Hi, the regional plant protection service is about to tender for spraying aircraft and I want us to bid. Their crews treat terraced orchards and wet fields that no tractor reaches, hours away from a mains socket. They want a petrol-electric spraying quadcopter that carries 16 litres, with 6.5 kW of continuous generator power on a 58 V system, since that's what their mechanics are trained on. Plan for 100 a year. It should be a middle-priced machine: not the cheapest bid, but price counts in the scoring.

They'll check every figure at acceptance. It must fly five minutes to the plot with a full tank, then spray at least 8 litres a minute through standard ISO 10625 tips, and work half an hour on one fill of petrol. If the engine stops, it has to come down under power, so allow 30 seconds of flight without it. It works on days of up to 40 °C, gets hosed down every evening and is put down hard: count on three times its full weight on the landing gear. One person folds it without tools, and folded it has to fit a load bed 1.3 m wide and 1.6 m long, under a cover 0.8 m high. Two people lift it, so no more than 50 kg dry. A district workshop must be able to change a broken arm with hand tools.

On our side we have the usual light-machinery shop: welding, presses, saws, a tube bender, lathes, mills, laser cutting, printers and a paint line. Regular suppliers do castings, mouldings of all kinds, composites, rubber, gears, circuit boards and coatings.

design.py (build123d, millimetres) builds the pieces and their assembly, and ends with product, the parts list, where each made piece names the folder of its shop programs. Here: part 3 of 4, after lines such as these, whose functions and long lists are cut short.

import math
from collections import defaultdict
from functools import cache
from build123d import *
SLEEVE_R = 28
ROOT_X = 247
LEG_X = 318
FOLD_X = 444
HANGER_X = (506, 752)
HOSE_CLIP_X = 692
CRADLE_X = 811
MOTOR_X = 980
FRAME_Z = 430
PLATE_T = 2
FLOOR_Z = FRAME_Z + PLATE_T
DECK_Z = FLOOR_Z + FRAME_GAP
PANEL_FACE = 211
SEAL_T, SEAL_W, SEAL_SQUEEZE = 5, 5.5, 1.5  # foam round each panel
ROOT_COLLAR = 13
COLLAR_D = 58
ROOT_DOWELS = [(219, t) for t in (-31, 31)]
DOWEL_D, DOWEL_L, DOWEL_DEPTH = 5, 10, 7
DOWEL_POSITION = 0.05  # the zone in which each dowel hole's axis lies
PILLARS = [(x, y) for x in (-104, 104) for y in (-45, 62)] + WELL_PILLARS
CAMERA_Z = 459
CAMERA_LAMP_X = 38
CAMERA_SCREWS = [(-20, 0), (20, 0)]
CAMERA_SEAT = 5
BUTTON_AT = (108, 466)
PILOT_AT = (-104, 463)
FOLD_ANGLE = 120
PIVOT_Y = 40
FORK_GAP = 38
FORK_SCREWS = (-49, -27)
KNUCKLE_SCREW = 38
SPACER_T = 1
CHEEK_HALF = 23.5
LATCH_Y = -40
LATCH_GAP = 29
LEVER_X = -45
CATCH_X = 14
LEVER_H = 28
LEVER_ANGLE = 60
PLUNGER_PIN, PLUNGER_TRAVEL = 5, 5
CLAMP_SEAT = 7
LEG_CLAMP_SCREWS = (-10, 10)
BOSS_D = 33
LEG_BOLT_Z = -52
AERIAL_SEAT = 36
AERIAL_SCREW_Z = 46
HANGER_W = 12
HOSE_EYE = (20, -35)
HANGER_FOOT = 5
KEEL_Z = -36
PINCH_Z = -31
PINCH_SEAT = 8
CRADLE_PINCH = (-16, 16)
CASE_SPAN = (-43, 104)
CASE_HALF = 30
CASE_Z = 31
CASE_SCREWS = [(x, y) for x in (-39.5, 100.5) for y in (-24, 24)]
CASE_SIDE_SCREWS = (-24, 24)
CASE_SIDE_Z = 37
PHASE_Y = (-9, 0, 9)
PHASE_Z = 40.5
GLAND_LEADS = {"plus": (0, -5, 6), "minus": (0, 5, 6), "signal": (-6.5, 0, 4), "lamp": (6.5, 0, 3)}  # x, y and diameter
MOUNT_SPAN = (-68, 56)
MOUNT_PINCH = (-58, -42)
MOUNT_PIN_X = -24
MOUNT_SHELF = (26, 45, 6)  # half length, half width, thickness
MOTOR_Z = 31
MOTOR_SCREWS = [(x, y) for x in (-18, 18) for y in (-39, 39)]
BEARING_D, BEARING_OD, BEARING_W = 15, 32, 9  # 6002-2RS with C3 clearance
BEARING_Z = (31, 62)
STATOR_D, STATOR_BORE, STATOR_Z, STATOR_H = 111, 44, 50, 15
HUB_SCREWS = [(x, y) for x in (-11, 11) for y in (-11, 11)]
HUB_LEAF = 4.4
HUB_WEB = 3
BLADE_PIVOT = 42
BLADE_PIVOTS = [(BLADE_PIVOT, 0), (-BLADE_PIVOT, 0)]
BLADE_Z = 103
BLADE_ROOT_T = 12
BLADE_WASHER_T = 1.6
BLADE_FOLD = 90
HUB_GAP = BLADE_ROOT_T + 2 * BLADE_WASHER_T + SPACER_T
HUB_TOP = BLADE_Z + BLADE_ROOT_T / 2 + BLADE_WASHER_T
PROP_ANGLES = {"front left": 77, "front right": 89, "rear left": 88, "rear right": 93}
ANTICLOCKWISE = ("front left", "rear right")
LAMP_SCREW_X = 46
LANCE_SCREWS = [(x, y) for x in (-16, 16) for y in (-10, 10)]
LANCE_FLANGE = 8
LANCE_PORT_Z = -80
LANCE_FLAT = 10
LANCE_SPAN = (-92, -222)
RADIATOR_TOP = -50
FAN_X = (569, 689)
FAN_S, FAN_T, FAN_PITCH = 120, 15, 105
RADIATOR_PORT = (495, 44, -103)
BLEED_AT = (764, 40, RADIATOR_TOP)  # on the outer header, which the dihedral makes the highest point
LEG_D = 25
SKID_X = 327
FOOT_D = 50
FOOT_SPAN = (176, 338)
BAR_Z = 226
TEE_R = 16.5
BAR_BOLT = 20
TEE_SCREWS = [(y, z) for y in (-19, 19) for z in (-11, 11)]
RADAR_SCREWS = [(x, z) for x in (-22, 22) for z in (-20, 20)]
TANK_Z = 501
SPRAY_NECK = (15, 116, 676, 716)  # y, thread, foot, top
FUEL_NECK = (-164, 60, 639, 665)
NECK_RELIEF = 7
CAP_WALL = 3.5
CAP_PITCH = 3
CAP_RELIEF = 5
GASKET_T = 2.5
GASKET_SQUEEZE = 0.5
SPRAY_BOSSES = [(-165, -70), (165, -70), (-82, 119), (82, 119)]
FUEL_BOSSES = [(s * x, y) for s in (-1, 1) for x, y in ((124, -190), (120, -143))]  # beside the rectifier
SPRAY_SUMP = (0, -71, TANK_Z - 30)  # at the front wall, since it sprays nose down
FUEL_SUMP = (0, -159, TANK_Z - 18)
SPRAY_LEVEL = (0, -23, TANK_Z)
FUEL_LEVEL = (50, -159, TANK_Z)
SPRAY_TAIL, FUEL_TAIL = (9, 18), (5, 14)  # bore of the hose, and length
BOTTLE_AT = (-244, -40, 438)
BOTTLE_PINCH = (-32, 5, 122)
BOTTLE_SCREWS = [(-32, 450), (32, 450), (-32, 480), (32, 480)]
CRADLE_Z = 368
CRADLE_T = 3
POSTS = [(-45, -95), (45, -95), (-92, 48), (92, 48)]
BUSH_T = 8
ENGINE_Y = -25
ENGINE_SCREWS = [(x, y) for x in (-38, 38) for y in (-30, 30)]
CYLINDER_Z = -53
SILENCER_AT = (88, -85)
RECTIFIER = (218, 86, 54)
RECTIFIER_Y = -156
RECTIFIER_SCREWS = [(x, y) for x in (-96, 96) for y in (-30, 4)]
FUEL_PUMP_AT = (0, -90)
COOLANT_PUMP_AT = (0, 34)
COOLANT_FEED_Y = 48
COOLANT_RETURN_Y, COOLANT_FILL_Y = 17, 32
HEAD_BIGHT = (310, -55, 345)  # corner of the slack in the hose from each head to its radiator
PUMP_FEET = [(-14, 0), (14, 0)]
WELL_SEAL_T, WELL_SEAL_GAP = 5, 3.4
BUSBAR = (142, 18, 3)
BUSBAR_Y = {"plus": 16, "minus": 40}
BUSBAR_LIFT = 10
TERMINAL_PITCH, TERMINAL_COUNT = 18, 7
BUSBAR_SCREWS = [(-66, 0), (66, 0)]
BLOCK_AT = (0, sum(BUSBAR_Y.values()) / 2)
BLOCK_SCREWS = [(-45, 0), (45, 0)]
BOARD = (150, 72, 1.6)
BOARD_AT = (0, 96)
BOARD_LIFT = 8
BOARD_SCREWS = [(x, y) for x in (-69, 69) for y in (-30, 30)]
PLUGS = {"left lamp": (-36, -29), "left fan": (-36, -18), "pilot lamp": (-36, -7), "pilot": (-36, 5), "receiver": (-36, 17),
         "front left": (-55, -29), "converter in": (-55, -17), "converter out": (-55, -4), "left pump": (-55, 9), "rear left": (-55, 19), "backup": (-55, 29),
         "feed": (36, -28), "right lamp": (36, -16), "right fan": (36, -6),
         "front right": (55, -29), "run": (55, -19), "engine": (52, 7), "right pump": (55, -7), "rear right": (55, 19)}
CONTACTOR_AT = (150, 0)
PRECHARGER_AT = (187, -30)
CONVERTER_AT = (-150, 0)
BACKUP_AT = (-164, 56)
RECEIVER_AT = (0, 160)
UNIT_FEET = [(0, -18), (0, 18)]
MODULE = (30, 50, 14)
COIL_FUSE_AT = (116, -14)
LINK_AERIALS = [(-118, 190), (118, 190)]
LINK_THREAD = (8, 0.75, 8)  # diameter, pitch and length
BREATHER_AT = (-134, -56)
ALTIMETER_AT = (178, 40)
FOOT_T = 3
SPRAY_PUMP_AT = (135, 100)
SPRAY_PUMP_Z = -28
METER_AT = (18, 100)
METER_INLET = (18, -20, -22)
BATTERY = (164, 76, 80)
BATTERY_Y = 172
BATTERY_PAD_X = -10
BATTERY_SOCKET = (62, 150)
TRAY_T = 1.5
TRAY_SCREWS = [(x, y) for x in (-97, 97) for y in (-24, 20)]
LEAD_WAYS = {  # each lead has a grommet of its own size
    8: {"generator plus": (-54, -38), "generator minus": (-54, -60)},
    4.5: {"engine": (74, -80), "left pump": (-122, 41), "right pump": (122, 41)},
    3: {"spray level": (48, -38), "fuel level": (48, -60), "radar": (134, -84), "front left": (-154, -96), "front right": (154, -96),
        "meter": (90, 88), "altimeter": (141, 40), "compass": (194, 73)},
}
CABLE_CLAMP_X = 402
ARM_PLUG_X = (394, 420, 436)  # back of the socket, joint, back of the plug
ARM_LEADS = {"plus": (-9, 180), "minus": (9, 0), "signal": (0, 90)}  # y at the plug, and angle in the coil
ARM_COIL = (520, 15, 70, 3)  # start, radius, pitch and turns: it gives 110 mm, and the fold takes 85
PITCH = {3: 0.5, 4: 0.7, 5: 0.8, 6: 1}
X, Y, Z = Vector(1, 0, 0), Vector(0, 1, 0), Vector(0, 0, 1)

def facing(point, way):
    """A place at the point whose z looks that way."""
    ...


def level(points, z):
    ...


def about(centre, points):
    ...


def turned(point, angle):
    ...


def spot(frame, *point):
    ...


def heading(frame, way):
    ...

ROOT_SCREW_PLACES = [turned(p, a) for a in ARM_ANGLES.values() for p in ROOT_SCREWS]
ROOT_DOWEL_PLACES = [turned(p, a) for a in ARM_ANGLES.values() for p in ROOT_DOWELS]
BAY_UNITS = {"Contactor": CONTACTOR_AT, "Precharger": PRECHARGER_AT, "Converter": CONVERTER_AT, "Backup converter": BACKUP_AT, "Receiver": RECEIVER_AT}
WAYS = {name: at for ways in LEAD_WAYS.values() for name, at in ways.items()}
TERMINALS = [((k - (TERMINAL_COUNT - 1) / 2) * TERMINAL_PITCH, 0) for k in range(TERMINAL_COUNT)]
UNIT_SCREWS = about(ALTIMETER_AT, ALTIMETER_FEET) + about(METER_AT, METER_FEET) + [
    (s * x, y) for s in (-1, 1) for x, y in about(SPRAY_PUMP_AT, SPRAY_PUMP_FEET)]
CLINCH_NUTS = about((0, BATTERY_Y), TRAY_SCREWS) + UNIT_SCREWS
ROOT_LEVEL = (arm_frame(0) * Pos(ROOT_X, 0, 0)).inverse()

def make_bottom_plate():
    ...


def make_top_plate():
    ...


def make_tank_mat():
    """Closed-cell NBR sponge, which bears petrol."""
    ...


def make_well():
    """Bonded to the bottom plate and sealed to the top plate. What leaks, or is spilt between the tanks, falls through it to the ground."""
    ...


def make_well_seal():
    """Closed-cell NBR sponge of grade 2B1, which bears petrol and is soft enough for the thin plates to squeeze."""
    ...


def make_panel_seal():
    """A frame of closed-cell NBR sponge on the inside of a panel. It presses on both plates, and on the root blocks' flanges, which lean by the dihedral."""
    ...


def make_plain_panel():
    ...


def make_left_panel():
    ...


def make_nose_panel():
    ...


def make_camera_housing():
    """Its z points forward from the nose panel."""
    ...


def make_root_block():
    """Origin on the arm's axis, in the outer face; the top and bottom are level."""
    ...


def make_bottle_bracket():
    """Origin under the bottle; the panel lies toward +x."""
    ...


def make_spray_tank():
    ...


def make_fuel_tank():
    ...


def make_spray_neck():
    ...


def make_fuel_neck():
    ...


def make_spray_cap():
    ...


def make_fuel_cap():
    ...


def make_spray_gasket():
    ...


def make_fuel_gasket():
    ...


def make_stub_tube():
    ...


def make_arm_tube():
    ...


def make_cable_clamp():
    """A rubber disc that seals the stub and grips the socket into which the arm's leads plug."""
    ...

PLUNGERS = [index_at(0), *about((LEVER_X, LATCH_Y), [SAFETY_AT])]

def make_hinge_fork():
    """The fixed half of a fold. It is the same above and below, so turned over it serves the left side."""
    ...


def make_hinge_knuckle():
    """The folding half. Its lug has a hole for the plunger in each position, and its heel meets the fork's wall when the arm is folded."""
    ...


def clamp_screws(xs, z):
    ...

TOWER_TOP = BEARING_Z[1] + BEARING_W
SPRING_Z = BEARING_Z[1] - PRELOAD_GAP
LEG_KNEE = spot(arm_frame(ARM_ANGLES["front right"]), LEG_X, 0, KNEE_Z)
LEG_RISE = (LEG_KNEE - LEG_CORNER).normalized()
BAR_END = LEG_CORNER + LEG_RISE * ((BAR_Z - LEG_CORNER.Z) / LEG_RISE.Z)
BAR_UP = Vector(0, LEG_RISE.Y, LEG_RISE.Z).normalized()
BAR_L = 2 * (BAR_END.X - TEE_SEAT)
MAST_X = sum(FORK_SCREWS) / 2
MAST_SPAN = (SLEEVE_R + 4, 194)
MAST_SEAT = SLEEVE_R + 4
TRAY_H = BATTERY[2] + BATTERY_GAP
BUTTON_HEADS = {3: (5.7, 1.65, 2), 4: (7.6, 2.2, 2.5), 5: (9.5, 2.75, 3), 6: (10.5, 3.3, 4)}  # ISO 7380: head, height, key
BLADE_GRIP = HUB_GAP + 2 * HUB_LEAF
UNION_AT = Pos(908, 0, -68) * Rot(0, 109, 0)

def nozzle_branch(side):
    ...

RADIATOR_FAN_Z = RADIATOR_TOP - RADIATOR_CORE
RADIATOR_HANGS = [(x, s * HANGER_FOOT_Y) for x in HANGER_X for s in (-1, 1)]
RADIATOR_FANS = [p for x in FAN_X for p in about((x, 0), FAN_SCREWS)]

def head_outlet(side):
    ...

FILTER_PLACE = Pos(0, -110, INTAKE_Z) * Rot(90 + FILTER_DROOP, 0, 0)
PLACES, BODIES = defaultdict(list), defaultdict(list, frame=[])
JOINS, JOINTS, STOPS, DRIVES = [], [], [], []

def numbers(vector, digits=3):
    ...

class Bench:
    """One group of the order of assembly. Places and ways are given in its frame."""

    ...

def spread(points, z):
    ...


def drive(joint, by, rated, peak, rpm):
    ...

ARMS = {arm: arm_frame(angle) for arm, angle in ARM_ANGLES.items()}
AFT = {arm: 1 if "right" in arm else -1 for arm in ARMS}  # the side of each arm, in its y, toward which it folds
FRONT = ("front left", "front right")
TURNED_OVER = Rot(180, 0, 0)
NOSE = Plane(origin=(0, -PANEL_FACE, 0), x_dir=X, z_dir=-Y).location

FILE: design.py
RADAR = Plane(origin=(0, BAR_END.Y - LEG_D / 2, BAR_Z), x_dir=X, z_dir=-Y).location
NAMED = defaultdict(dict)


def fold_frame(arm):
    return Pos(FOLD_X, 0, 0) * (Pos() if AFT[arm] > 0 else TURNED_OVER)


def parked(arm):
    """The rotor's turn that lays its folded blades along the arm."""
    return (90 - PROP_ANGLES[arm]) * (1 if arm in ANTICLOCKWISE else -1)


def build_stub(line, arm):
    stub = line.aside(ARMS[arm])
    root = stub.put("Root block", Pos(ROOT_X, 0, 0))
    for z, way in ((FLOOR_Z + DOWEL_DEPTH - DOWEL_L, -Z), (DECK_Z - DOWEL_DEPTH, Z)):
        stub.at(Pos(ROOT_X, 0, 0) * ROOT_LEVEL).several("Dowel", spread(ROOT_DOWELS, z), way, 20, root, "press")
    tube = NAMED[arm]["stub"] = stub.put("Stub tube", Pos(), X, 70, root, "glue")
    for s in (-1, 1):
        stub.screws("Button screw M4x6", [(ROOT_X + ROOT_COLLAR / 2, s * COLLAR_D / 2, 0)], Y * s)
    seal = stub.aside()
    disc = seal.put("Cable clamp", Plane.YZ.offset(CABLE_CLAMP_X).location)
    NAMED[arm]["socket"] = seal.put("Arm socket", Pos(), X, 30, disc, "press")
    stub.mount(f"{arm} socket", seal, X)
    JOINS.append([disc, tube, "press"])
    NAMED[arm]["fork"] = stub.put("Hinge fork", fold_frame(arm), X, 60, tube, "glue")
    stub.screws("Button screw M3x5", [(FOLD_X + x, 0, -SLEEVE_R) for x in FORK_SCREWS], -Z)
    if arm == "rear right":
        NAMED[arm]["mast foot"] = stub.put("Mast foot", Pos(FOLD_X + MAST_X, 0, 0))
        stub.screws("Button screw M3x8", [(FOLD_X + x, 0, MAST_SEAT) for x in FORK_SCREWS], Z)
    else:
        stub.screws("Button screw M3x5", [(FOLD_X + x, 0, SLEEVE_R) for x in FORK_SCREWS], Z)
    line.mount(f"{arm} stub", stub, Z, 80)


def build_wall(line, piece, angle, floor):
    """A panel with its seal. Its foot and tabs are bedded in polyurethane adhesive, so it neither rattles nor leaks."""
    side = line.aside(Rot(0, 0, angle) * NOSE)
    wall = side.put(piece, Pos(0, FLOOR_Z, -PLATE_T))
    side.put("Panel seal", Pos(0, FLOOR_Z, -PLATE_T - SEAL_T), -Z, 20, wall, "glue")
    JOINS.append([wall, floor, "glue"])
    return side, wall

def build_nose(line, floor):
    nose, wall = build_wall(line, "Nose panel", 0, floor)
    nose.several("Grommet 3", [Pos(x, CAMERA_Z, -PLATE_T) for x in (-CAMERA_LAMP_X, 0, CAMERA_LAMP_X)], -Z, 20, wall, "snap")
    nose.several("Clinch nut", [facing((x, CAMERA_Z + z, -PLATE_T), -Z) for x, z in CAMERA_SCREWS], -Z, 20, wall, "press")
    nose.put("Pilot lamp", Pos(*PILOT_AT, -PLATE_T - 1), -Z, 20, wall, "glue")
    button = nose.at(Pos(*BUTTON_AT, 0))
    button.slide("stop", "stop plunger", -Z, 3, button.unit([("Stop button", None), ("Stop plunger", "stop plunger")]))
    button.put("Stop nut", Pos(), -Z)
    face = nose.at(Pos(0, CAMERA_Z, 0))
    camera = face.aside()
    housing = camera.put("Camera housing")
    camera.put("Camera", Pos(0, 0, 9), Z, 40, housing, "glue")
    camera.several("Head lamp", [Pos(s * CAMERA_LAMP_X, 0, 12) for s in (-1, 1)], Z, 40, housing, "glue")
    face.mount("camera", camera, Z)
    face.screws("Button screw M4x10", level(CAMERA_SCREWS, CAMERA_SEAT), Z)
    line.mount("nose", nose, Z, 80)


def build_electrics(line):
    for piece, at in BAY_UNITS.items():
        line.put(piece, Pos(*at, FLOOR_Z), Z, 80)
        line.screws("Button screw M4x8", level(about(at, UNIT_FEET), FRAME_Z), -Z)
    line.put("Busbar block", Pos(*BLOCK_AT, FLOOR_Z))
    line.screws("Tapping screw 3.5x9.5", level(about(BLOCK_AT, BLOCK_SCREWS), FRAME_Z), -Z)
    for pole, y in BUSBAR_Y.items():
        bar = line.aside(Pos(0, y, FLOOR_Z + BUSBAR_LIFT))
        strip = bar.put("Busbar")
        bar.several("Clinch nut M5", [facing(p, -Z) for p in level(TERMINALS, 0)], -Z, 20, strip, "press")
        line.mount(f"{pole} bar", bar, Z)
        line.screws("Tapping screw 3.5x9.5", level(about((0, y), BUSBAR_SCREWS), BUSBAR_TOP), Z)
        line.screws("Button screw M5x8", level(about((0, y), TERMINALS), BUSBAR_TOP), Z)  # the ring lugs under them are not drawn
    hub = line.at(Pos(*BOARD_AT, 0))
    hub.several("Board standoff", spread(BOARD_SCREWS, FLOOR_Z))
    hub.screws("Button screw M3x5", level(BOARD_SCREWS, FRAME_Z), -Z)
    board = hub.put("Distribution board", Pos(0, 0, FLOOR_Z + BOARD_LIFT), Z, 80)
    hub.screws("Button screw M3x5", level(BOARD_SCREWS, BOARD_TOP), Z)
    pad = hub.put("Damper pad", Pos(0, 0, BOARD_TOP), Z, 80, board, "glue")
    hub.put("Flight controller", Pos(0, 0, BOARD_TOP + 2), Z, 80, pad, "glue")


def build_body(line):
    """Every lead in the body is bolted or plugged on from above, before the top plate closes it."""
    floor = NAMED["body"]["floor"] = line.put("Bottom plate", Pos(0, 0, FRAME_Z))
    line.several("Clinch nut", spread(CLINCH_NUTS, FLOOR_Z), Z, 20, floor, "press")
    line.put("Battery socket", Pos(*BATTERY_SOCKET, FRAME_Z), -Z)
    line.put("Socket nut", Pos(*BATTERY_SOCKET, FRAME_Z))
    line.several("Link aerial", spread(LINK_AERIALS, FRAME_Z), -Z, 20)
    line.several("Link nut", spread(LINK_AERIALS, FRAME_Z), Z, 20)
    line.put("Coil fuse", Pos(*COIL_FUSE_AT, FLOOR_Z), Z, 20, floor, "glue")
    for bore, ways in LEAD_WAYS.items():
        line.several(f"Grommet {bore}", spread(ways.values(), FRAME_Z), Z, 20, floor, "snap")
    line.put("Breather", Pos(*BREATHER_AT, FRAME_Z), -Z, 20, floor, "snap")
    line.several("Isolator bush", [Pos(x, y, FRAME_Z) * TURNED_OVER for x, y in POSTS], -Z)
    line.several("Isolator bush", spread(POSTS, FLOOR_Z))
    line.several("Engine post", spread(POSTS, FRAME_Z), -Z)
    line.screws("Large washer", level(POSTS, FLOOR_Z + BUSH_T), Z)
    line.screws("Cap screw M6x16", level(POSTS, FLOOR_Z + BUSH_T + 1.6), Z)
    well = line.put("Well", Pos(0, 0, FLOOR_Z), Z, 80, floor, "glue")
    line.put("Well seal", Pos(0, 0, DECK_Z - WELL_SEAL_GAP), Z, 20, well, "glue")
    build_electrics(line)
    build_nose(line, floor)
    for name, angle in (("right wall", 90), ("tail wall", 180)):
        line.mount(name, build_wall(line, "Plain panel", angle, floor)[0], Z, 80)
    left = Bench(steps=build_wall(line, "Left panel", 270, floor)[0].steps)
    NAMED["body"]["bracket"] = left.put("Bottle bracket", Pos(*BOTTLE_AT), -X)
    left.screws("Tapping screw 3.5x9.5", [(PLATE_T - PANEL_FACE, BOTTLE_AT[1] - y, z) for y, z in BOTTLE_SCREWS], X)
    line.mount("left wall", left, Z, 80)
    for arm in ARMS:
        build_stub(line, arm)
    line.several("Pillar", spread(PILLARS, FLOOR_Z), Z, 80)
    line.screws("Button screw M4x10", level(ROOT_SCREW_PLACES + PILLARS, FRAME_Z), -Z)
    deck = line.put("Top plate", Pos(0, 0, DECK_Z))
    line.screws("Button screw M4x10", level(ROOT_SCREW_PLACES + PILLARS, DECK_Z + PLATE_T), Z)
    line.put("Tank mat", Pos(0, 0, DECK_Z + PLATE_T), Z, 20, deck, "glue")


def build_tank(line, kind, bosses, sump, sensor, neck):
    (y, _, foot, top), body = neck, f"{kind.lower()} cap"
    vessel = line.aside()
    shell = vessel.put(f"{kind} tank")
    mouth = vessel.put(f"{kind} neck", Pos(0, y, foot), Z, 30, shell, "weld")
    vessel.several("Tank boss", spread(bosses, TANK_Z), -Z, 30, shell, "weld")
    vessel.put(f"{kind} outlet", Pos(*sump), -Z, 30, shell, "weld")
    vessel.put(sensor[0], Pos(*sensor[1]), -Z, 150, shell, "weld")
    line.mount(f"{kind.lower()} tank", vessel, Z)
    line.screws("Button screw M5x10", level(bosses, DECK_Z), -Z, 90)
    line.several("Blanking grommet", spread(bosses, FRAME_Z), -Z, 20, NAMED["body"]["floor"], "snap")
    lid = line.aside(Pos(0, y, top), body)
    screw_cap = lid.put(f"{kind} cap", Pos(0, 0, GASKET_T))
    gasket = lid.put(f"{kind} gasket", Pos(0, 0, -GASKET_SQUEEZE), -Z, 50, screw_cap, "press")
    lid.put("Vent valve", Pos(0, 0, GASKET_T), -Z, 50, screw_cap, "snap")
    line.mount(body, lid, Z)
    JOINTS.append({"name": body, "type": "screw", "on": "frame", "moves": body, "at": [0, y, top], "axis": [0, 0, 1], "pitch": CAP_PITCH,
                   "range": [0, 360 * (top - foot) / CAP_PITCH], "comes_out": True, "holds_by": [gasket, mouth]})


def build_service_units(line):
    """What is changed in service goes onto the finished airframe from outside."""
    line.put("Altimeter", Pos(*ALTIMETER_AT, FRAME_Z), -Z, 40)
    line.put("Flow meter", Pos(*METER_AT, FRAME_Z), None, path=[[0, 0, -10], [0, 20, 0], [0, 0, -60]])
    for side, s in (("left", -1), ("right", 1)):
        pump = line.at(Pos(s * SPRAY_PUMP_AT[0], SPRAY_PUMP_AT[1], FRAME_Z) * Rot(0, 0, 90 - 90 * s))
        parts = pump.unit([("Spray pump", None), ("Spray pump rotor", f"{side} pump rotor")], way=-Z)
        pump.hinge(f"{side} pump", "frame", f"{side} pump rotor", (40, 0, SPRAY_PUMP_Z), X)
        drive(f"{side} pump", parts, 0.2, 0.4, 3000)
    line.screws("Button screw M4x8", level(UNIT_SCREWS, FRAME_Z - FOOT_T), -Z)
    bottle, _ = line.unit([("Coolant bottle", None), ("Bottle cap", None)], Pos(*BOTTLE_AT), Z, 160)
    JOINS.append([bottle, NAMED["body"]["bracket"], "clamp"])
    line.at(Pos(*BOTTLE_AT)).screws("Tapping screw 3.5x16", [BOTTLE_PINCH], Y)


def build_generator_set(line):
    power = line.aside(Pos(0, 0, CRADLE_Z))
    power.put("Engine cradle")
    power.put("Rectifier", Pos(0, RECTIFIER_Y, CRADLE_T))
    power.screws("Cap screw M4x12", level(about((0, RECTIFIER_Y), RECTIFIER_SCREWS), 0), -Z)
    for piece, at in (("Fuel pump", FUEL_PUMP_AT), ("Coolant pump", COOLANT_PUMP_AT)):
        power.put(piece, Pos(*at, CRADLE_T))
        power.screws("Button screw M4x10", level(about(at, PUMP_FEET), 0), -Z)
    engine = power.at(Pos(0, ENGINE_Y, 0))
    parts = [engine.copy("Engine"), engine.copy("Generator"), engine.copy("Crankshaft", body="crankshaft"), engine.copy("Air filter", FILTER_PLACE)]
    engine.step(parts + [engine.copy("Silencer", Pos(s * SILENCER_AT[0], SILENCER_AT[1], CYLINDER_Z)) for s in (-1, 1)], -Z)
    engine.screws("Cap screw M6x16", level(ENGINE_SCREWS, CRADLE_T), Z)
    engine.hinge("crank", "frame", "crankshaft", (0, 0, CYLINDER_Z))
    drive("crank", [parts[0], parts[2]], 8.5, 10, 9000)
    line.mount("generator set", power, -Z, 100)
    line.screws("Cap screw M6x16", level(POSTS, CRADLE_Z), -Z, 18)


def build_battery(line):
    pack = line.aside(Pos(0, BATTERY_Y, FRAME_Z - TRAY_H))
    pack.put("Battery tray")
    cells = pack.put("Battery", Pos(), Z, 100)
    pack.put("Battery pad", Pos(BATTERY_PAD_X, 0, BATTERY[2]), Z, 20, cells, "glue")
    line.mount("battery", pack, -Z)
    line.screws("Button screw M4x8", level(about((0, BATTERY_Y), TRAY_SCREWS), FRAME_Z - TRAY_T), -Z)


def build_landing_gear(line):
    for side, turn, arms in (("right", 0, ("front right", "rear right")), ("left", 180, ("rear left", "front left"))):
        gear = line.aside()
        leg = NAMED[side]["leg"] = gear.put("Leg frame", Rot(0, 0, turn))
        for y in (FOOT_SPAN[0], -FOOT_SPAN[1]):
            gear.put("Foot sleeve", Rot(0, 0, turn) * facing((SKID_X, y, FOOT_D / 2), Y), None, on=leg, by="press", along=leg)
        for arm in arms:
            top = gear.at(ARMS[arm] * Pos(LEG_X, 0, 0))
            top.put("Leg socket", TURNED_OVER)
            top.screws("Cap screw M4x40", [(BOSS_D / 2, 0, LEG_BOLT_Z)], X, 50)
            top.screws("Lock nut M4", [(-BOSS_D / 2, 0, LEG_BOLT_Z)], -X)
        line.mount(f"{side} leg", gear, -Z, 80)
        for arm in arms:
            top = line.at(ARMS[arm] * Pos(LEG_X, 0, 0))
            top.put("Aerial cap" if arm in FRONT else "Leg cap", Rot(0, 0, 90 * (1 - AFT[arm])), Z, 60, NAMED[arm]["stub"], "clamp")
            top.screws("Cap screw M4x16", clamp_screws(LEG_CLAMP_SCREWS, CLAMP_SEAT), Z)
    bar = line.aside()
    tube = bar.put("Crossbar", Plane(origin=(-BAR_L / 2, BAR_END.Y, BAR_Z), x_dir=BAR_UP, z_dir=X).location)
    tees = {}
    for side, s in (("left", -1), ("right", 1)):
        rise = Vector(s * LEG_RISE.X, LEG_RISE.Y, LEG_RISE.Z)
        tees[side] = Plane(origin=(s * BAR_END.X, BAR_END.Y, BAR_Z), x_dir=-X * s - rise * rise.dot(-X * s), z_dir=rise).location
        bar.put("Crossbar tee", tees[side], X * s, 50)
        bolt = Vector(s * (BAR_L / 2 - BAR_BOLT), BAR_END.Y, BAR_Z)
        bar.screws("Cap screw M4x40", [bolt - BAR_UP * TEE_R], -BAR_UP, 50)
        bar.screws("Lock nut M4", [bolt + BAR_UP * TEE_R], BAR_UP)
    bar.put("Radar saddle", Pos(0, BAR_END.Y, BAR_Z), Y, 60, tube, "clamp")
    bar.unit([("Radar", None), ("Radome", None)], RADAR, -Y)
    bar.screws("Cap screw M4x16", [(x, BAR_END.Y - 5, BAR_Z + z) for x, z in RADAR_SCREWS], Y)
    line.mount("crossbar", bar, -BAR_UP, 150)
    for side, tee in tees.items():
        line.at(tee).put("Tee cap", Rot(0, 0, 180), -X, 40, NAMED[side]["leg"], "clamp")
        line.at(tee).screws("Tapping screw 3.5x16", [(-5, y, z) for y, z in TEE_SCREWS], -X)


def build_motor(head, arm):
    rotor = f"{arm} rotor"
    base = head.put("Motor base")
    for z, way in zip(BEARING_Z, (-Z, Z)):
        outer, inner = head.unit([("Bearing outer ring", None), ("Bearing inner ring", rotor)], Pos(0, 0, z), way)
        JOINS.append([inner, f"Motor shaft-{len(PLACES['Motor base'])}", "press"])
        if way == -Z:
            JOINS.append([outer, base, "press"])
            head.at(body=rotor).put("Bearing spacer", Pos(0, 0, z + BEARING_W))
            head.put("Preload spring", Pos(0, 0, SPRING_Z))
    stator, _ = head.unit([("Stator", None), ("Winding", None)])
    JOINS.append([stator, base, "glue"])
    head.at(body=rotor).put("Shim", Pos(0, 0, TOWER_TOP))
    bell = head.aside(Rot(0, 0, PROP_ANGLES[arm]), rotor)
    cover = bell.put("Motor bell")
    bell.put("Motor shaft", Pos(), Z, 70, cover, "press")
    magnets = bell.put("Magnet ring", Pos(), -Z, 60, cover, "glue")
    head.mount(f"{arm} bell", bell, Z, 70)
    head.at(body=rotor).screws("Large washer", [(0, 0, BEARING_Z[0])], -Z)
    head.at(body=rotor).screws("Button screw M6x12", [(0, 0, BEARING_Z[0] - 1.6)], -Z)
    head.hinge(rotor, f"{arm} arm", rotor, (0, 0, STATOR_Z), Z if arm in ANTICLOCKWISE else -Z)
    drive(rotor, [stator, magnets], 7, 15, 3900)


def build_head(limb, arm, tube):
    """Motor, mount, lamp and lance."""
    head = limb.aside(Pos(MOTOR_X, 0, 0))
    build_motor(head, arm)
    head.put("Motor mount", Pos(), -Z, 40, tube, "clamp")
    head.screws("Cap screw M4x12", level(MOTOR_SCREWS, MOTOR_Z - MOUNT_SHELF[2]), -Z)
    lamp = head.aside(Pos(MOUNT_SPAN[1], 0, 0) * Rot(0, 90, 0))
    lens = lamp.put("Lamp lens")
    lamp.put("Lamp module", Pos(), -Z, 30, lens, "glue")
    head.mount(f"{arm} lamp", lamp, X, 40)
    for s in (-1, 1):
        head.screws("Button screw M3x6", [(LAMP_SCREW_X, s * SLEEVE_R, 0)], Y * s)
    holder = head.put("Lance holder", Pos(), -Z)
    head.screws("Cap screw M3x16", level(LANCE_SCREWS, KEEL_Z - LANCE_FLANGE), -Z)
    fitting, = head.screws("Push fitting", [(-LANCE_FLAT, 0, LANCE_PORT_Z)], -X)
    end = head.at(Pos(0, 0, LANCE_SPAN[1]))
    end.put("Lance tube", Pos(), -Z, 40, holder, "glue")
    end.step([end.copy("Nozzle body"), *[end.copy("Nozzle cap", nozzle_branch(s)) for s in (-1, 1)]], -Z)
    limb.mount(f"{arm} head", head, X, 80)
    limb.screws("Button screw M3x5", [(MOTOR_X + MOUNT_PIN_X, SLEEVE_R, 0)], Y)
    limb.screws("Cap screw M4x20", [(MOTOR_X + x, PINCH_SEAT, PINCH_Z) for x in MOUNT_PINCH], Y)
    return fitting


def build_controller(limb, arm, tube):
    """The cradle goes on first; the gland and the leads then drop through it into the tube."""
    seat = limb.at(Pos(CRADLE_X, 0, 0))
    seat.put("Controller cradle", Pos(), X, 220, tube, "clamp")
    box = seat.aside()
    case = box.put("Controller case")
    box.several("Lead bush", [facing((CASE_SPAN[1], y, PHASE_Z), X) for y in PHASE_Y], X, 20, case, "press")
    box.put("Controller board", Pos(), -Z, 30, case, "glue")
    cover = box.aside()
    floor = cover.put("Controller floor", Pos(0, 0, CASE_Z - PLATE_T))
    cover.put("Lead gland", Pos(0, 0, CASE_Z), Z, 20, floor, "press")
    box.mount(f"{arm} controller floor", cover, -Z)
    box.screws("Button screw M3x8", level(CASE_SCREWS, CASE_Z - PLATE_T), -Z)
    seat.mount(f"{arm} controller", box, Z)
    for s in (-1, 1):
        seat.screws("Button screw M3x8", [(x, s * (CASE_HALF + 3.5), CASE_SIDE_Z) for x in CASE_SIDE_SCREWS], Y * s)
    seat.screws("Cap screw M4x20", [(x, PINCH_SEAT, PINCH_Z) for x in CRADLE_PINCH], Y)


def build_radiator(limb, arm, tube):
    cooler = limb.aside()
    x, y, z = RADIATOR_PORT
    cooler.step([cooler.copy("Radiator"), *[cooler.copy("Radiator elbow", Pos(x, s * y, z)) for s in (-1, 1)]], None)
    cooler.screws("Bleed screw", [BLEED_AT], Z)
    for x, where in zip(FAN_X, ("inner", "outer")):
        fan = f"{arm} {where} fan"
        parts = cooler.unit([("Fan frame", None), ("Fan rotor", fan)], Pos(x, 0, RADIATOR_FAN_Z - FAN_T), -Z)
        cooler.hinge(fan, f"{arm} arm", fan, (x, 0, RADIATOR_FAN_Z - FAN_T / 2))
        drive(fan, parts, 0.008, 0.015, 2000)
    cooler.screws("Cap screw M3x20", level(RADIATOR_FANS, RADIATOR_FAN_Z - FAN_T), -Z)
    for x in HANGER_X:
        hanger = cooler.put("Radiator hanger", Pos(x, 0, 0) * TURNED_OVER)
        cooler.put("Hose bush", facing((x + HANGER_W / 2, -AFT[arm] * HOSE_EYE[0], HOSE_EYE[1]), X), X, 20, hanger, "press")
    cooler.screws("Cap screw M4x12", level(RADIATOR_HANGS, RADIATOR_TOP + HANGER_FOOT), Z)
    limb.mount(f"{arm} radiator", cooler, -Z, 60)
    limb.several("Hanger cap", [Pos(x, 0, 0) for x in HANGER_X], Z, 50, tube, "clamp")
    limb.screws("Cap screw M4x16", clamp_screws(HANGER_X, CLAMP_SEAT), Z)


def build_plunger(line, name, place):
    """Its spring keeps the pin in; the joint is the pull on its knob."""
    seat = line.at(place)
    parts = seat.unit([("Plunger body", None), ("Plunger pin", f"{name} pin")], travel=20)
    seat.slide(name, f"{name} pin", Z, PLUNGER_TRAVEL, parts)
    return parts[1]


def build_arm(line, arm):
    body, aft, fork = f"{arm} arm", AFT[arm], NAMED[arm]["fork"]
    limb = line.aside(ARMS[arm], body)
    knuckle = limb.put("Hinge knuckle", fold_frame(arm))
    catch = limb.put("Lever pin", Pos(FOLD_X + CATCH_X, aft * LATCH_Y, CHEEK_HALF))
    limb.screws("Button screw M5x10", [(FOLD_X + CATCH_X, aft * LATCH_Y, -CHEEK_HALF)], -Z)
    tube = limb.put("Arm tube", Pos(), X, 70, knuckle, "glue")
    for s in (-1, 1):
        limb.screws("Button screw M3x5", [(FOLD_X + KNUCKLE_SCREW, 0, s * SLEEVE_R)], Z * s)
    build_controller(limb, arm, tube)
    fitting = build_head(limb, arm, tube)
    if arm in FRONT:
        build_radiator(limb, arm, tube)
        tail = limb.put("Lance tail", Pos(), -X, 25, fitting, "press")
        limb.put("Hose union", UNION_AT, -heading(UNION_AT, Z), 20, tail, "press")
    else:
        limb.put("Hose clip", Pos(HOSE_CLIP_X, 0, 0), None, on=tube, by="tie", in_place="tied")
    line.at(ARMS[arm]).put("Arm plug", Pos(), X, 40, NAMED[arm]["socket"], "snap")
    line.mount(body, limb, heading(ARMS[arm], X), 60)
    pivot = line.at(ARMS[arm] * Pos(FOLD_X, aft * PIVOT_Y, 0))
    pivot.put("Hinge spacer", Pos(0, 0, FORK_GAP / 2 - SPACER_T), Y * aft, 30)
    pivot.put("Wave washer", Pos(0, 0, -FORK_GAP / 2), Y * aft, 30)
    pivot.put("Hinge pin", Pos(0, 0, SLEEVE_R), Z, 70)
    pivot.screws("Button screw M5x10", [(0, 0, -SLEEVE_R)], -Z)
    lock = line.at(ARMS[arm] * Pos(FOLD_X + LEVER_X, aft * LATCH_Y, 0))
    lever = lock.at(body=f"{arm} lever").put("Lock lever", Pos(0, 0, (LEVER_H - LATCH_GAP) / 2) * (Pos() if aft > 0 else TURNED_OVER), -Y * aft, 40)
    lock.put("Wave washer", Pos(0, 0, LATCH_GAP / 2 - SPACER_T), -Y * aft, 30)
    lock.put("Lever pin", Pos(0, 0, CHEEK_HALF), Z, 60)
    lock.screws("Button screw M5x10", [(0, 0, -CHEEK_HALF)], -Z)
    index, safety = (ARMS[arm] * Pos(FOLD_X + x, aft * y, 0) for x, y in PLUNGERS)
    build_plunger(line, f"{arm} index", index * Pos(0, 0, SLEEVE_R))
    pin = build_plunger(line, f"{arm} safety", safety * TURNED_OVER * Pos(0, 0, CHEEK_HALF))
    released = {f"{arm} safety": PLUNGER_TRAVEL}
    lock.hinge(f"{arm} lock", "frame", f"{arm} lever", axis=-Z * aft, range=[0, LEVER_ANGLE], holds_by=[pin, lever], after=released)
    folded = {**released, f"{arm} lock": LEVER_ANGLE, f"{arm} index": PLUNGER_TRAVEL, f"{arm} rotor": parked(arm),
              f"{arm} blade 1": BLADE_FOLD, f"{arm} blade 2": -BLADE_FOLD}
    # Each arm folds all the way. The rear pair would cross, so together they go to REAR_FOLD. The index plunger holds an arm in both places, and open.
    pivot.hinge(f"{arm} fold", "frame", body, axis=Z * aft, range=[0, FOLD_ANGLE], holds_by=[lever, catch], after=folded)
    STOPS.extend([{"joint": f"{arm} lock", "at": 0, "between": [lever, catch]}, {"joint": f"{arm} lock", "at": LEVER_ANGLE, "between": [lever, fork]},
                  {"joint": f"{arm} fold", "at": 0, "between": [knuckle, fork]}, {"joint": f"{arm} fold", "at": FOLD_ANGLE, "between": [knuckle, fork]}])


def build_aerials(line):
    for arm in FRONT:
        post = line.at(ARMS[arm] * Pos(LEG_X, 0, 0) * Rot(0, 0, 90 * (1 - AFT[arm])))
        post.put("Aerial", Pos(0, 0, AERIAL_SEAT))
        post.screws("Set screw", [(0, -BOSS_D / 2, AERIAL_SCREW_Z)], -Y)
    top = line.at(ARMS["rear right"] * Pos(FOLD_X + MAST_X, 0, 0))
    mast = top.put("Mast", Pos(0, 0, MAST_SPAN[0]), Z, 30, NAMED["rear right"]["mast foot"], "glue")
    seat = top.put("Compass seat", Pos(0, 0, MAST_SPAN[1]), Z, 30, mast, "glue")
    top.put("Compass", Pos(0, 0, MAST_SPAN[1] + 4), Z, 30, seat, "glue")


def build_propeller(line, arm):
    rotor, shaft = f"{arm} rotor", ARMS[arm] * Pos(MOTOR_X, 0, 0) * Rot(0, 0, PROP_ANGLES[arm])
    prop = line.aside(shaft, rotor)
    hub = prop.put("Propeller hub")
    prop.several("Wave washer", spread(BLADE_PIVOTS, HUB_TOP - HUB_GAP))
    washers = prop.several("Blade washer", spread(BLADE_PIVOTS, HUB_TOP - HUB_GAP + SPACER_T))
    for k in (1, 2):
        name, root = f"{arm} blade {k}", prop.at(Rot(0, 0, 180 * (k - 1)) * Pos(BLADE_PIVOT, 0, BLADE_Z))
        eye = root.aside(body=name)
        blade = eye.put("Anticlockwise blade" if arm in ANTICLOCKWISE else "Clockwise blade")
        eye.put("Blade bush", Pos(0, 0, -BLADE_ROOT_T / 2), Z, 20, blade, "press")
        root.mount(name, eye, Z)
        root.hinge(name, rotor, name, range=[-BLADE_FOLD, BLADE_FOLD], holds_by=[washers[k - 1], blade])
        STOPS.extend({"joint": name, "at": s * BLADE_FOLD, "between": [blade, hub]} for s in (-1, 1))
    prop.several("Blade washer", spread(BLADE_PIVOTS, HUB_TOP - BLADE_WASHER_T))
    prop.put("Hub plate", Pos(0, 0, HUB_TOP))
    prop.screws("Blade bolt", level(BLADE_PIVOTS, HUB_TOP + HUB_LEAF), Z)
    prop.screws("Lock nut M6", level(BLADE_PIVOTS, HUB_TOP + HUB_LEAF - BLADE_GRIP), -Z)
    line.mount(f"{arm} propeller", prop, heading(shaft, Z))
    line.at(shaft, rotor).screws("Cap screw M4x40", level(HUB_SCREWS, HUB_TOP + HUB_WEB), Z, 50)


BOARD_TOP = FLOOR_Z + BOARD_LIFT + BOARD[2]
BUSBAR_TOP = FLOOR_Z + BUSBAR_LIFT + BUSBAR[2]


def build():
    """Every screw that has no lock nut and doesn't cut its own thread goes in with medium threadlocker."""
    line = Bench()
    build_body(line)
    build_tank(line, "Fuel", FUEL_BOSSES, FUEL_SUMP, ("Fuel sensor", FUEL_LEVEL), FUEL_NECK)
    build_generator_set(line)
    build_landing_gear(line)
    for arm in ARMS:
        build_arm(line, arm)
    build_aerials(line)
    build_service_units(line)
    build_tank(line, "Spray", SPRAY_BOSSES, SPRAY_SUMP, ("Level sensor", SPRAY_LEVEL), SPRAY_NECK)
    build_battery(line)
    for arm in ARMS:
        build_propeller(line, arm)
    return line.steps


def copies(name, shape):
    return [place * shape for place in PLACES[name]]


# ---------------------------------------------------------------- cables and hoses

RED, DARK, PALE, BLUE = "red rubber", "black rubber", "#dfe3ea plastic", "#3a5fb0 rubber"
UNDER = FRAME_Z - 16
LOW, PLUS, MINUS, MAINS, TOP = 456, 468, 475, 486, 493  # the layers in which leads cross the body


def lead(d, finish, *corners, bend=4):
    """A cable through corners, rounded to that many diameters where there is room. A corner is a point on the frame, or (body, point)."""
    bodies, at = zip(*[(c[0], Vector(c[1])) if isinstance(c, tuple) and len(c) == 2 else ("frame", Vector(c)) for c in corners])
    ways = [(b - a).normalized() for a, b in zip(at, at[1:])]
    turns = [0, *[math.tan(math.radians(a.get_angle(b)) / 2) for a, b in zip(ways, ways[1:])], 0]
    room = [(b - a).length / max(s + t, 1e-6) for a, b, s, t in zip(at, at[1:], turns, turns[1:])]
    through = [(bodies[0], at[0], ways[0])]
    for k in range(1, len(ways)):
        leg = min(bend * d, room[k - 1], room[k]) * turns[k]
        through += [(bodies[k], at[k] - ways[k - 1] * leg, ways[k - 1]), (bodies[k], at[k] + ways[k] * leg, ways[k])]
    through.append((bodies[-1], at[-1], ways[-1]))
    through = through[:1] + [b for a, b in zip(through, through[1:]) if (b[1] - a[1]).length > 0.5]
    return {"d": d, "finish": finish, "through": [[body, numbers(p, 1), numbers(way)] for body, p, way in through]}


def hose(d, finish, *corners):
    return lead(d, finish, *corners, bend=20)


def on_arm(arm, *points):
    """Corners in arm coordinates, with y toward the tail. Beyond the fold they go with the arm."""
    return [(f"{arm} arm" if x > FOLD_X else "frame", spot(ARMS[arm], x, AFT[arm] * y, z)) for x, y, z in points]


def rising(at, foot, height):
    return [(*at, foot), (*at, height)]


def plug(name, height, pin=0):
    return rising((BOARD_AT[0] + PLUGS[name][0] + pin, BOARD_AT[1] + PLUGS[name][1]), BOARD_TOP, height)


def pilot_socket(x, y, height=TOP):
    return rising((BOARD_AT[0] + x, BOARD_AT[1] + y), BOARD_TOP + 22, height)


def receiver_socket(x, height=TOP):
    return rising((RECEIVER_AT[0] + x, RECEIVER_AT[1] - 12), FLOOR_Z + 18, height)


def terminal(pole, k, height):
    """The k-th screw of a busbar, counted from its middle."""
    return rising((k * TERMINAL_PITCH, BUSBAR_Y[pole]), BUSBAR_TOP + BUTTON_HEADS[5][1], height)


def grommet(name, start, end):
    return rising(WAYS[name], start, end)


def sides(arm):
    return AFT[arm], -1 if arm in FRONT else 1


def arm_leads(arm):
    """Supply and signal run to the socket in the stub. From its plug they go on through a coil, which pays out as the arm folds."""
    s, _ = sides(arm)
    start, radius, pitch, turns = ARM_COIL
    if arm in FRONT:
        starts = {"plus": terminal("plus", 2 * s, PLUS), "minus": [*terminal("minus", 3 * s, MINUS), (s * 74, -8, MINUS)],
                  "signal": [*plug(arm, LOW + 5), (s * 70, 44, LOW + 5), (s * 85, -50, LOW + 4)]}
    else:
        starts = {"plus": terminal("plus", 3 * s, PLUS), "minus": terminal("minus", 2 * s, MINUS),
                  "signal": [*plug(arm, LOW + 3), (s * 74, 106, LOW + 2), (s * 102, 102, LOW + 2)]}
    leads = []
    for (name, (y, angle)), finish in zip(ARM_LEADS.items(), (RED, DARK, BLUE)):
        along, across, d = GLAND_LEADS[name]
        coil = [(start + pitch * k / 6, *turned((radius, 0), angle + 60 * k)) for k in range(6 * turns + 1)]
        leads.append(lead(d, finish, *starts[name], *on_arm(arm, (170, y, 0), (ARM_PLUG_X[0], y, 0))))
        leads.append(lead(d, finish, *on_arm(arm, (ARM_PLUG_X[2], y, 0), (start - 30, y, 0), *coil, (CRADLE_X - 50, 1.8 * across, 0),
                                             (CRADLE_X + along, across, -6), (CRADLE_X + along, across, 42))))
    for y in PHASE_Y:
        leads.append(lead(4.5, DARK, *on_arm(arm, (CRADLE_X + 92, y, PHASE_Z), (MOTOR_X - 53, y, PHASE_Z), (MOTOR_X - 47, y, STATOR_Z - 4))))
    along, _, d = GLAND_LEADS["lamp"]
    leads.append(lead(d, DARK, *on_arm(arm, (CRADLE_X + along, 0, 42), (CRADLE_X + along, 0, 0), (MOTOR_X + MOUNT_SPAN[1] - 15, 0, 0))))
    return leads


def power_leads():
    (x, y), stud, stud_z = CONTACTOR_AT, 11, FLOOR_Z + 42
    back, (fuse_x, fuse_y), fuse_z = RECTIFIER_Y + RECTIFIER[1] / 2, COIL_FUSE_AT, FLOOR_Z + 6
    plus, minus = about(BATTERY_SOCKET, [(6, 0), (-6, 0)])
    (soft_x, soft_y), soft_end, soft_z = PRECHARGER_AT, MODULE[1] / 2, FLOOR_Z + 8
    button = [[(BUTTON_AT[0] + side, -150, BUTTON_AT[1]), (BUTTON_AT[0] + side, 37 - PANEL_FACE, BUTTON_AT[1])] for side in (-5.5, 0)]
    return [
        lead(8, RED, (-80, back, 394), (-80, -66, 394), *grommet("generator plus", 394, MAINS), (-46, 2, MAINS), *terminal("plus", -1, MAINS)[::-1]),
        lead(8, DARK, (-66, back, 394), (-66, -92, 394), *grommet("generator minus", 394, MAINS), (-68, -30, MAINS), (-56, 20, MAINS), *terminal("minus", -1, MAINS)[::-1]),
        lead(10, RED, *rising(plus, FRAME_Z + 15, MAINS), (x + stud, y + 110, MAINS), (x + stud, y + 40, stud_z), (x + stud, y + 5, stud_z)),
        lead(10, DARK, *rising(minus, FRAME_Z + 15, MAINS), *terminal("minus", 1, MAINS)[::-1]),
        lead(10, RED, (x - stud - 5, y, stud_z), (x - 30, y, stud_z), (x - 56, y + 4, MAINS), *terminal("plus", 1, MAINS)[::-1]),
        lead(3, RED, *terminal("plus", 0, PLUS + 2), (8, 30, PLUS + 2), (8, 54, PLUS + 2), *plug("feed", PLUS + 2, 2)[::-1]),
        lead(3, DARK, *terminal("minus", 0, PLUS - 2), (8, 58, PLUS - 2), *plug("feed", PLUS - 2, -2)[::-1]),
        lead(2, RED, (x + stud - 4, y + 3, stud_z - 3), (x, y + 16, stud_z - 3), (fuse_x, y + 20, stud_z - 3), (fuse_x, y + 20, fuse_z), (fuse_x, fuse_y + 20, fuse_z)),
        lead(2, RED, (fuse_x, fuse_y - 20, fuse_z), (fuse_x, -60, fuse_z), (102, -112, 444), *button[0]),
        lead(2, RED, (soft_x, soft_y - soft_end, soft_z), (soft_x, -84, soft_z), (150, -82, soft_z), (108, -116, 444), *button[1]),
        lead(2, RED, *rising((soft_x, soft_y - 8), FLOOR_Z + MODULE[2], stud_z), (x - stud, y - 30, stud_z), (x - stud, y - 5, stud_z)),
        lead(3, DARK, (soft_x - 5, soft_y + soft_end, soft_z), (soft_x - 5, y + 14, soft_z), (x + 20, y + 14, soft_z)),
        lead(3, DARK, (soft_x + 7, soft_y + soft_end, soft_z), (soft_x + 7, 24, soft_z), (170, 56, LOW - 6), (116, 78, LOW - 6), *plug("run", LOW - 2)[::-1]),
        *[lead(4, DARK, *plug(name, LOW), (lane, 64, LOW - 2), (lane, side + 14, LOW - 2), (-104, side, 444), (CONVERTER_AT[0] + 30, side, 444))
          for name, lane, side in (("converter in", -81, 4), ("converter out", -87, 14))],
        lead(4, DARK, *plug("backup", LOW + 1), (-100, 102, LOW - 10), (-130, 74, soft_z), (BACKUP_AT[0] + MODULE[0] / 2, 74, soft_z)),
        lead(2, DARK, (soft_x - MODULE[0] / 2, -44, soft_z), (130, -44, 444), (112, -38, 444), (96, -36, soft_z), (60, 1, soft_z), (-60, 1, soft_z),
             (-95, -8, soft_z), (CONVERTER_AT[0] + 30, -8, soft_z)),
        lead(2, DARK, (-138, CONVERTER_AT[1] + 25, soft_z), (-138, 50, soft_z), (BACKUP_AT[0] + MODULE[0] / 2, 50, soft_z)),
    ]

def engine_leads():
    back, deck = RECTIFIER_Y + RECTIFIER[1] / 2, CRADLE_Z + CRADLE_T
    crank = CRADLE_Z + CYLINDER_Z
    return [
        lead(10, DARK, (62, back, 400), (62, 80, 400), (62, 80, 200), (30, 23, 200)),
        lead(6, DARK, (-18, -150, deck), (-18, -150, 345), (-18, -112, 338), (-18, -112, crank + 4)),
        *[lead(6, DARK, (s * RECTIFIER[0] / 2, -122, 380), (s * 128, -122, 376), (s * 128, -70, 362),
               (s * 156, ENGINE_Y, 356), (s * 156, ENGINE_Y, crank + 8)) for s in (-1, 1)],
        lead(4, DARK, (16, back, deck + 22), (16, FUEL_PUMP_AT[1] - 12, deck + 22)),
        lead(4, DARK, (-30, back, 408), (-30, -40, 408), (0, -10, 410), (0, COOLANT_PUMP_AT[1] - 20, 410)),
        lead(4.5, BLUE, (WAYS["engine"][0], back, 410), *grommet("engine", 410, TOP), (74, 50, TOP), *plug("engine", TOP)[::-1]),
    ]


def sensor_leads():
    """Level sensors, flow meter, radars and compass. The level sensors' leads leave the well by its drain."""
    behind_bar, beside_leg = BAR_END.Y + LEG_D / 2 + 3, Vector(-14, 7, -4)
    mast, over = FOLD_X + MAST_X - 7.5, MINUS + 6
    return [
        lead(3, DARK, *rising(SPRAY_LEVEL[:2], TANK_Z - 10, UNDER + 4), *grommet("spray level", UNDER + 4, TOP), (42, 6, TOP), *pilot_socket(-6, -22)[::-1]),
        lead(3, DARK, *rising(FUEL_LEVEL[:2], TANK_Z - 10, 442), (16, -140, 442), *rising((16, -80), 442, UNDER + 4), *grommet("fuel level", UNDER + 4, TOP),
             (58, -30, TOP), (48, 10, TOP), *pilot_socket(4, -22)[::-1]),
        lead(3, DARK, (METER_AT[0] + 32, WAYS["meter"][1], UNDER + 2), *grommet("meter", UNDER + 2, over), (60, 90, over), (44, 96, MINUS), *pilot_socket(16, 0, MINUS)[::-1]),
        lead(3, DARK, (ALTIMETER_AT[0] - 25, ALTIMETER_AT[1], UNDER + 3), *grommet("altimeter", UNDER + 3, over), (104, 74, over), (60, 84, over), (44, 85, MINUS),
             *pilot_socket(16, -11, MINUS)[::-1]),
        lead(3, DARK, (34, BAR_END.Y - LEG_D / 2, BAR_Z - 20), (34, behind_bar, BAR_Z - 20), (70, behind_bar, BAR_Z), (BAR_END.X - 90, behind_bar + 2, BAR_Z),
             BAR_END + LEG_RISE * 40 + beside_leg * 1.3, LEG_KNEE + Vector(-11, 11, 0), *on_arm("front right", (LEG_X - 17, 0, -80), (270, 0, -52), (225, 14, -43)),
             *grommet("radar", UNDER + 3, MAINS + 2), (70, -48, MAINS + 2), (64, -16, TOP), (56, 14, TOP), *pilot_socket(16, -22)[::-1]),
        lead(3, DARK, *on_arm("rear right", (mast - 8, 0, MAST_SPAN[1] + 4), (mast - 8, 0, MAST_SPAN[1] - 8), (mast + 1, 0, MAST_SPAN[1] - 24), (mast + 1, 0, 60),
                              (mast - 18, 0, 34), (365, 0, 28), (352, -24, 20), (348, -32, -12), (340, -24, -38), (290, -22, -40), (262, -30, -40)),
             (210, 125, UNDER + 4), (210, 96, UNDER + 2), *grommet("compass", UNDER + 2, PLUS + 4), (130, 96, PLUS + 4), (96, 100, over), (64, 106, MINUS + 2),
             *pilot_socket(16, 11, MINUS + 2)[::-1]),
        lead(4, BLUE, *plug("pilot", MINUS + 3), *pilot_socket(-10, 5, MINUS + 3)[::-1]),
    ]


def service_leads():
    """Radio, camera, lamps, pumps and fans."""
    nose, behind = -PANEL_FACE, 15 - PANEL_FACE
    leads = [
        lead(4, BLUE, *plug("receiver", MINUS), *receiver_socket(0, MINUS)[::-1]),
        lead(3, DARK, (0, nose - 9, CAMERA_Z), (0, behind, CAMERA_Z), (-46, behind, CAMERA_Z + 12), (-70, -130, TOP), (-78, 40, TOP), *receiver_socket(-14)[::-1]),
        lead(2, DARK, (PILOT_AT[0], nose + 7, PILOT_AT[1]), (PILOT_AT[0], -170, PILOT_AT[1]), (-84, -110, LOW - 4), (-75, 0, LOW - 4), (-75, 58, LOW - 4),
             (-46, 60, LOW), (-46, 89, LOW), *plug("pilot lamp", LOW)[::-1]),
    ]
    for arm, side in zip(FRONT, ("left", "right")):
        s, (aerial_x, aerial_y) = AFT[arm], LINK_AERIALS[AFT[arm] > 0]
        round_well = [(84, behind, CAMERA_Z), (84, -100, LOW - 4)] if s > 0 else [(-66, -150, LOW - 4)]
        first, second, under = FAN_X[0] - 54, FAN_X[1] - 50, RADIATOR_FAN_Z - FAN_T
        leads += [
            lead(3, DARK, (s * 35, aerial_y - 12, 442), (s * 72, aerial_y - 10, 442), (s * 94, aerial_y - 4, LOW),
                 *rising((aerial_x, aerial_y), FRAME_Z + LINK_THREAD[2], LOW)[::-1]),
            lead(3, DARK, *receiver_socket(s * 28), (s * 90, 70, TOP), (s * 92, -70, TOP), *on_arm(arm, (180, 0, 14), (LEG_X, 0, 14), (LEG_X, 0, AERIAL_SEAT))),
            lead(3, DARK, (s * CAMERA_LAMP_X, nose - 12, CAMERA_Z), (s * CAMERA_LAMP_X, behind, CAMERA_Z), *round_well, (s * 66, -10, LOW - 4), (s * 66, 52, LOW),
                 (s * 45, 56, LOW), *plug(f"{side} lamp", LOW)[::-1]),
            lead(4.5, DARK, (s * 122, SPRAY_PUMP_AT[1] - 27, 410), *grommet(f"{side} pump", 410, LOW - 1), (s * 112, 96, LOW - 3), (s * 84, 96, LOW - 3), *plug(f"{side} pump", LOW - 2)[::-1]),
            lead(3, DARK, *plug(f"{side} fan", LOW + 5), (s * 84, 62, LOW + 2), (s * 110, 20, LOW + 4), (s * 120, -40, LOW + 5), *grommet(arm, LOW + 5, UNDER - 4),
                 *on_arm(arm, (250, 36, -42), (400, 44, -52), (460, 30, -72), (474, 26, under - 11), (first, 30, under - 11), (first, 30, under))),
            lead(3, DARK, *on_arm(arm, (second - 20, 42, under), (second - 20, 42, under - 10), (second, 42, under - 10), (second, 42, under))),
        ]
    return leads


def hoses():
    """No hose enters the electrics' bay: those of the tanks hang through the well."""
    pump_z, pump_x, pump_y = FRAME_Z + SPRAY_PUMP_Z, *SPRAY_PUMP_AT
    deck, crank = CRADLE_Z + CRADLE_T, CRADLE_Z + CYLINDER_Z
    port_x, port_y, port_z = RADIATOR_PORT
    inlet_z, strainer = deck + 14, Vector(*METER_AT, FRAME_Z) + METER_INLET
    lance = (MOTOR_X - LANCE_FLAT - 21, 0, LANCE_PORT_Z)
    runs = [
        hose(12, PALE, *rising(SPRAY_SUMP[:2], SPRAY_SUMP[2] - 3 - SPRAY_TAIL[1], strainer.Z), (strainer.X, -20, strainer.Z), strainer - Y * 18),
        *[hose(12, PALE, (METER_AT[0] + s * 50, pump_y, pump_z), (s * (pump_x - 41), pump_y, pump_z)) for s in (-1, 1)],
        hose(8, DARK, *rising(FUEL_SUMP[:2], FUEL_SUMP[2] - 3 - FUEL_TAIL[1], 442), *rising(FUEL_PUMP_AT, 442, deck + 47)),
        hose(8, DARK, *rising(FUEL_PUMP_AT, deck - 16, crank + 18)),
        hose(14, DARK, *rising((0, COOLANT_FEED_Y), deck - 20, crank + 18)),
        # The fill line runs level from the pump's inlet and then rises to the bottle, and is wide enough for air to pass the water in it.
        hose(14, DARK, *rising(BOTTLE_AT[:2], BOTTLE_AT[2] - 18, inlet_z), (-150, COOLANT_FILL_Y, inlet_z), (-43, COOLANT_FILL_Y, inlet_z)),
    ]
    for arm in ARMS:
        s, sy = sides(arm)
        start = [(s * pump_x, pump_y + sy * 41, pump_z), (s * pump_x, pump_y + sy * 75, pump_z)]
        if arm not in FRONT:
            eye = HOSE_EYE[1]
            runs.append(hose(8, PALE, *start, *on_arm(arm, (290, 24, -62), (350, 24, -60), (430, 10, -48), (540, 0, -56), (HOSE_CLIP_X - 40, 0, eye),
                                                      (HOSE_CLIP_X + 50, 0, eye), (830, 0, -46), (915, 0, LANCE_PORT_Z), lance)))
            continue
        y, z = -HOSE_EYE[0], HOSE_EYE[1]
        union = [tuple(spot(UNION_AT, 0, 0, along)) for along in (-50, -20)]
        slack = [(s * 84, 22, pump_z), (s * 84, -38, pump_z), (s * 152, -38, pump_z)]  # the fold draws this bight out
        runs.append(hose(8, PALE, *start, *slack, (s * 152, -110, pump_z), (s * 150, -170, 420), *on_arm(
            arm, (262, -28, -42), (320, -28, -62), (420, -24, -48), (HANGER_X[0] - 30, y, z), (HANGER_X[1] + 24, y, z), (815, y, -44), *union)))
        head, way = head_outlet(s)
        head += Vector(0, ENGINE_Y, CRADLE_Z)
        bight = (s * HEAD_BIGHT[0], *HEAD_BIGHT[1:])  # and this one, which leaves the hose a wide bend at the folded radiator
        runs.append(hose(14, DARK, *on_arm(arm, (port_x - 32, port_y, port_z), (370, port_y, port_z)), bight, head + way * 70, head + way * 26))
        slack = [(s * 130, -128, 376), (s * 278, COOLANT_RETURN_Y - 8, inlet_z - 36)]  # and this one
        runs.append(hose(14, DARK, *on_arm(arm, (port_x - 32, -port_y, port_z), (435, -port_y, port_z), (335, 28, -72), (270, 22, -80)),
                         *slack, (s * 100, COOLANT_RETURN_Y, inlet_z), (s * 43, COOLANT_RETURN_Y, inlet_z)))
    return runs


def cables():
    return [*power_leads(), *[c for arm in ARMS for c in arm_leads(arm)], *engine_leads(), *sensor_leads(), *service_leads(), *hoses()]


# ---------------------------------------------------------------- parts list

ALLOY, STRONG_ALLOY, PLATE, STAINLESS = "aluminium 6061-T6", "aluminium 7075-T6", "aluminium 5052-H32", "stainless steel 303"
HARD_STAINLESS = "stainless steel 420"
ANODISED, BLACK, CARBON, NATURAL = "black anodised", "black plastic", "#303136 anodised", "#f6efeb plastic"
MOTOR_KIT = "frameless outrunner motor 111 x 15, 95 KV, 58 V, 2600 W"
GENERATOR_SET = "petrol generator set: water-cooled twin 124 cc with brushless starter motor-generator, 6.5 kW at 58 V"
NOZZLE = "twin flat-fan nozzle 110-03 with anti-drip valve, with M16 x 1 union nut and seal"
FAN = "axial fan with brushless motor, 120 x 120 x 15, 12 V 2 W, IP67, with finger guard"
RADIATOR = "brazed aluminium radiator 240 x 120 x 20 with side rails, swivelling 10 mm hose elbows and clips"
BOTTLE = "coolant expansion bottle 0.25 l with pressure cap"
SPRAY_PUMP = "diaphragm pump with brushless motor and driver, 58 V 60 W, 5 l/min at 3 bar, two outlets"
RADAR_UNIT = "obstacle radar 77 GHz, 12 V 3 W"
BATTERY_INLET = "blind-mate battery socket, two poles of 250 A, sealed, with M30 x 1.5 panel nut"
STOP_BUTTON = "panel push button 22 mm, latching, flush, 5 A"
PLUNGER = "mini index plunger M8 x 1, pin 5, travel 5, spring 5 to 12 N, stainless"
LINK_AERIAL = "whip aerial 2.4 GHz, 100 long, with M8 x 0.75 bulkhead nut and seal"
ARM_CONNECTOR = "keyed, latching connector, two poles of 100 A and four signal pins, IP67"


def made(folder, material, finish, **more):
    return {"folder": folder, "material": material, "finish": finish, **more}


def bought(what, material, finish, grams, **more):
    return {"bought": what, "material": material, "finish": finish, "grams": grams, **more}


def standard(size):
    return {"bought": size, "finish": "stainless steel"}


def threads(points, way, d, length, pitch=None, male=False):
    return [{"male": male, "d": d, "pitch": pitch or PITCH[d], "from": numbers(p), "to": numbers(Vector(p) + way * length)} for p in points]


def dowel_holes(points):
    return {"features": [{"at": numbers(p), "size": "H7", "position": DOWEL_POSITION} for p in points]}


def neck_thread(d, foot, top):
    return threads([(0, 0, top - foot)], -Z, d, top - foot - NECK_RELIEF, CAP_PITCH, male=True)


def cap_thread(d, height):
    return threads([(0, 0, -CAP_RELIEF)], -Z, d, height - CAP_WALL - CAP_RELIEF, CAP_PITCH)


def each(joint, value):
    return {f"{arm} {joint}": value for arm in ARMS}


def running(turns):
    """Engine, fans, pumps and rotors at work."""
    fans = {f"{arm} {where} fan": 360 * turns for arm in FRONT for where in ("inner", "outer")}
    return {**each("rotor", 360 * turns), **fans, "crank": 1080 * turns, "left pump": 360 * turns, "right pump": 360 * turns}


# Hover at 60 kg takes 147 N, 2500 rpm and 6.4 N m on each rotor: 7.6 kW, and 0.25 kW more for pumps and 12 V. The generator's 6.5 kW carry
# 53 kg: the battery adds up to 1.35 kW while the first 7 litres are sprayed, and is charged again after that. Together they give 18.5 kW.
PEAK_THRUST = 250  # N on one rotor; on all four it takes 17.1 kW, which is 330 A at 51.8 V
LANCE_HEAD = ARMS["front right"] * Pos(MOTOR_X, 0, 0)
FLOWS = [
    {"of": "water", "bar": 0, "in": [0, SPRAY_NECK[0], SPRAY_NECK[3] - 10], "out": [*SPRAY_SUMP[:2], SPRAY_SUMP[2] - SPRAY_TAIL[1]], "bore": 6},
    {"of": "petrol", "bar": 0, "in": [0, FUEL_NECK[0], FUEL_NECK[3] - 10], "out": [*FUEL_SUMP[:2], FUEL_SUMP[2] - FUEL_TAIL[1]], "bore": 2},
    {"of": "water", "bar": 3, "in": numbers(spot(LANCE_HEAD, -LANCE_FLAT - 18, 0, LANCE_PORT_Z)),
     "out": numbers(spot(LANCE_HEAD * Pos(0, 0, LANCE_SPAN[1]) * nozzle_branch(1), 0, 0, 50)), "bore": 3},
]
LOADS = [{"on": "Motor mount-2", "newtons": PEAK_THRUST, "way": [0, 0, 1], "at": numbers(spot(LANCE_HEAD, 0, 0, MOTOR_Z))}]
TOLERANCES = {
    **{plate: dowel_holes(level(ROOT_DOWEL_PLACES, PLATE_T / 2)) for plate in ("Bottom plate", "Top plate")},
    "Root block": dowel_holes(spot(ROOT_LEVEL, *p, z) for p in ROOT_DOWELS for z in (FLOOR_Z + DOWEL_DEPTH / 2, DECK_Z - DOWEL_DEPTH / 2)),
}


if __name__ == "__main__":
    order = build()
    assembly = Compound(children=[
        *copies("Bottom plate", make_bottom_plate()),  # Bottom plate
        *copies("Top plate", make_top_plate()),  # Top plate
        *copies("Nose panel", make_nose_panel()),  # Nose panel
        *copies("Left panel", make_left_panel()),  # Left panel
        *copies("Plain panel", make_plain_panel()),  # Plain panel
        *copies("Tank mat", make_tank_mat()),  # Tank mat
        *copies("Panel seal", make_panel_seal()),  # Panel seal
        *copies("Well", make_well()),  # Well
        *copies("Well seal", make_well_seal()),  # Well seal
        *copies("Camera housing", make_camera_housing()),  # Camera housing
        *copies("Bottle bracket", make_bottle_bracket()),  # Bottle bracket
        *copies("Root block", make_root_block()),  # Root block
        *copies("Spray tank", make_spray_tank()),  # Spray tank
        *copies("Fuel tank", make_fuel_tank()),  # Fuel tank
        *copies("Spray neck", make_spray_neck()),  # Spray neck
        *copies("Fuel neck", make_fuel_neck()),  # Fuel neck
        *copies("Spray cap", make_spray_cap()),  # Spray cap
        *copies("Fuel cap", make_fuel_cap()),  # Fuel cap
        *copies("Spray gasket", make_spray_gasket()),  # Spray gasket
        *copies("Fuel gasket", make_fuel_gasket()),  # Fuel gasket
        *copies("Stub tube", make_stub_tube()),  # Stub tube
        *copies("Arm tube", make_arm_tube()),  # Arm tube
        *copies("Cable clamp", make_cable_clamp()),  # Cable clamp
        *copies("Hinge fork", make_hinge_fork()),  # Hinge fork
        *copies("Hinge knuckle", make_hinge_knuckle()),  # Hinge knuckle
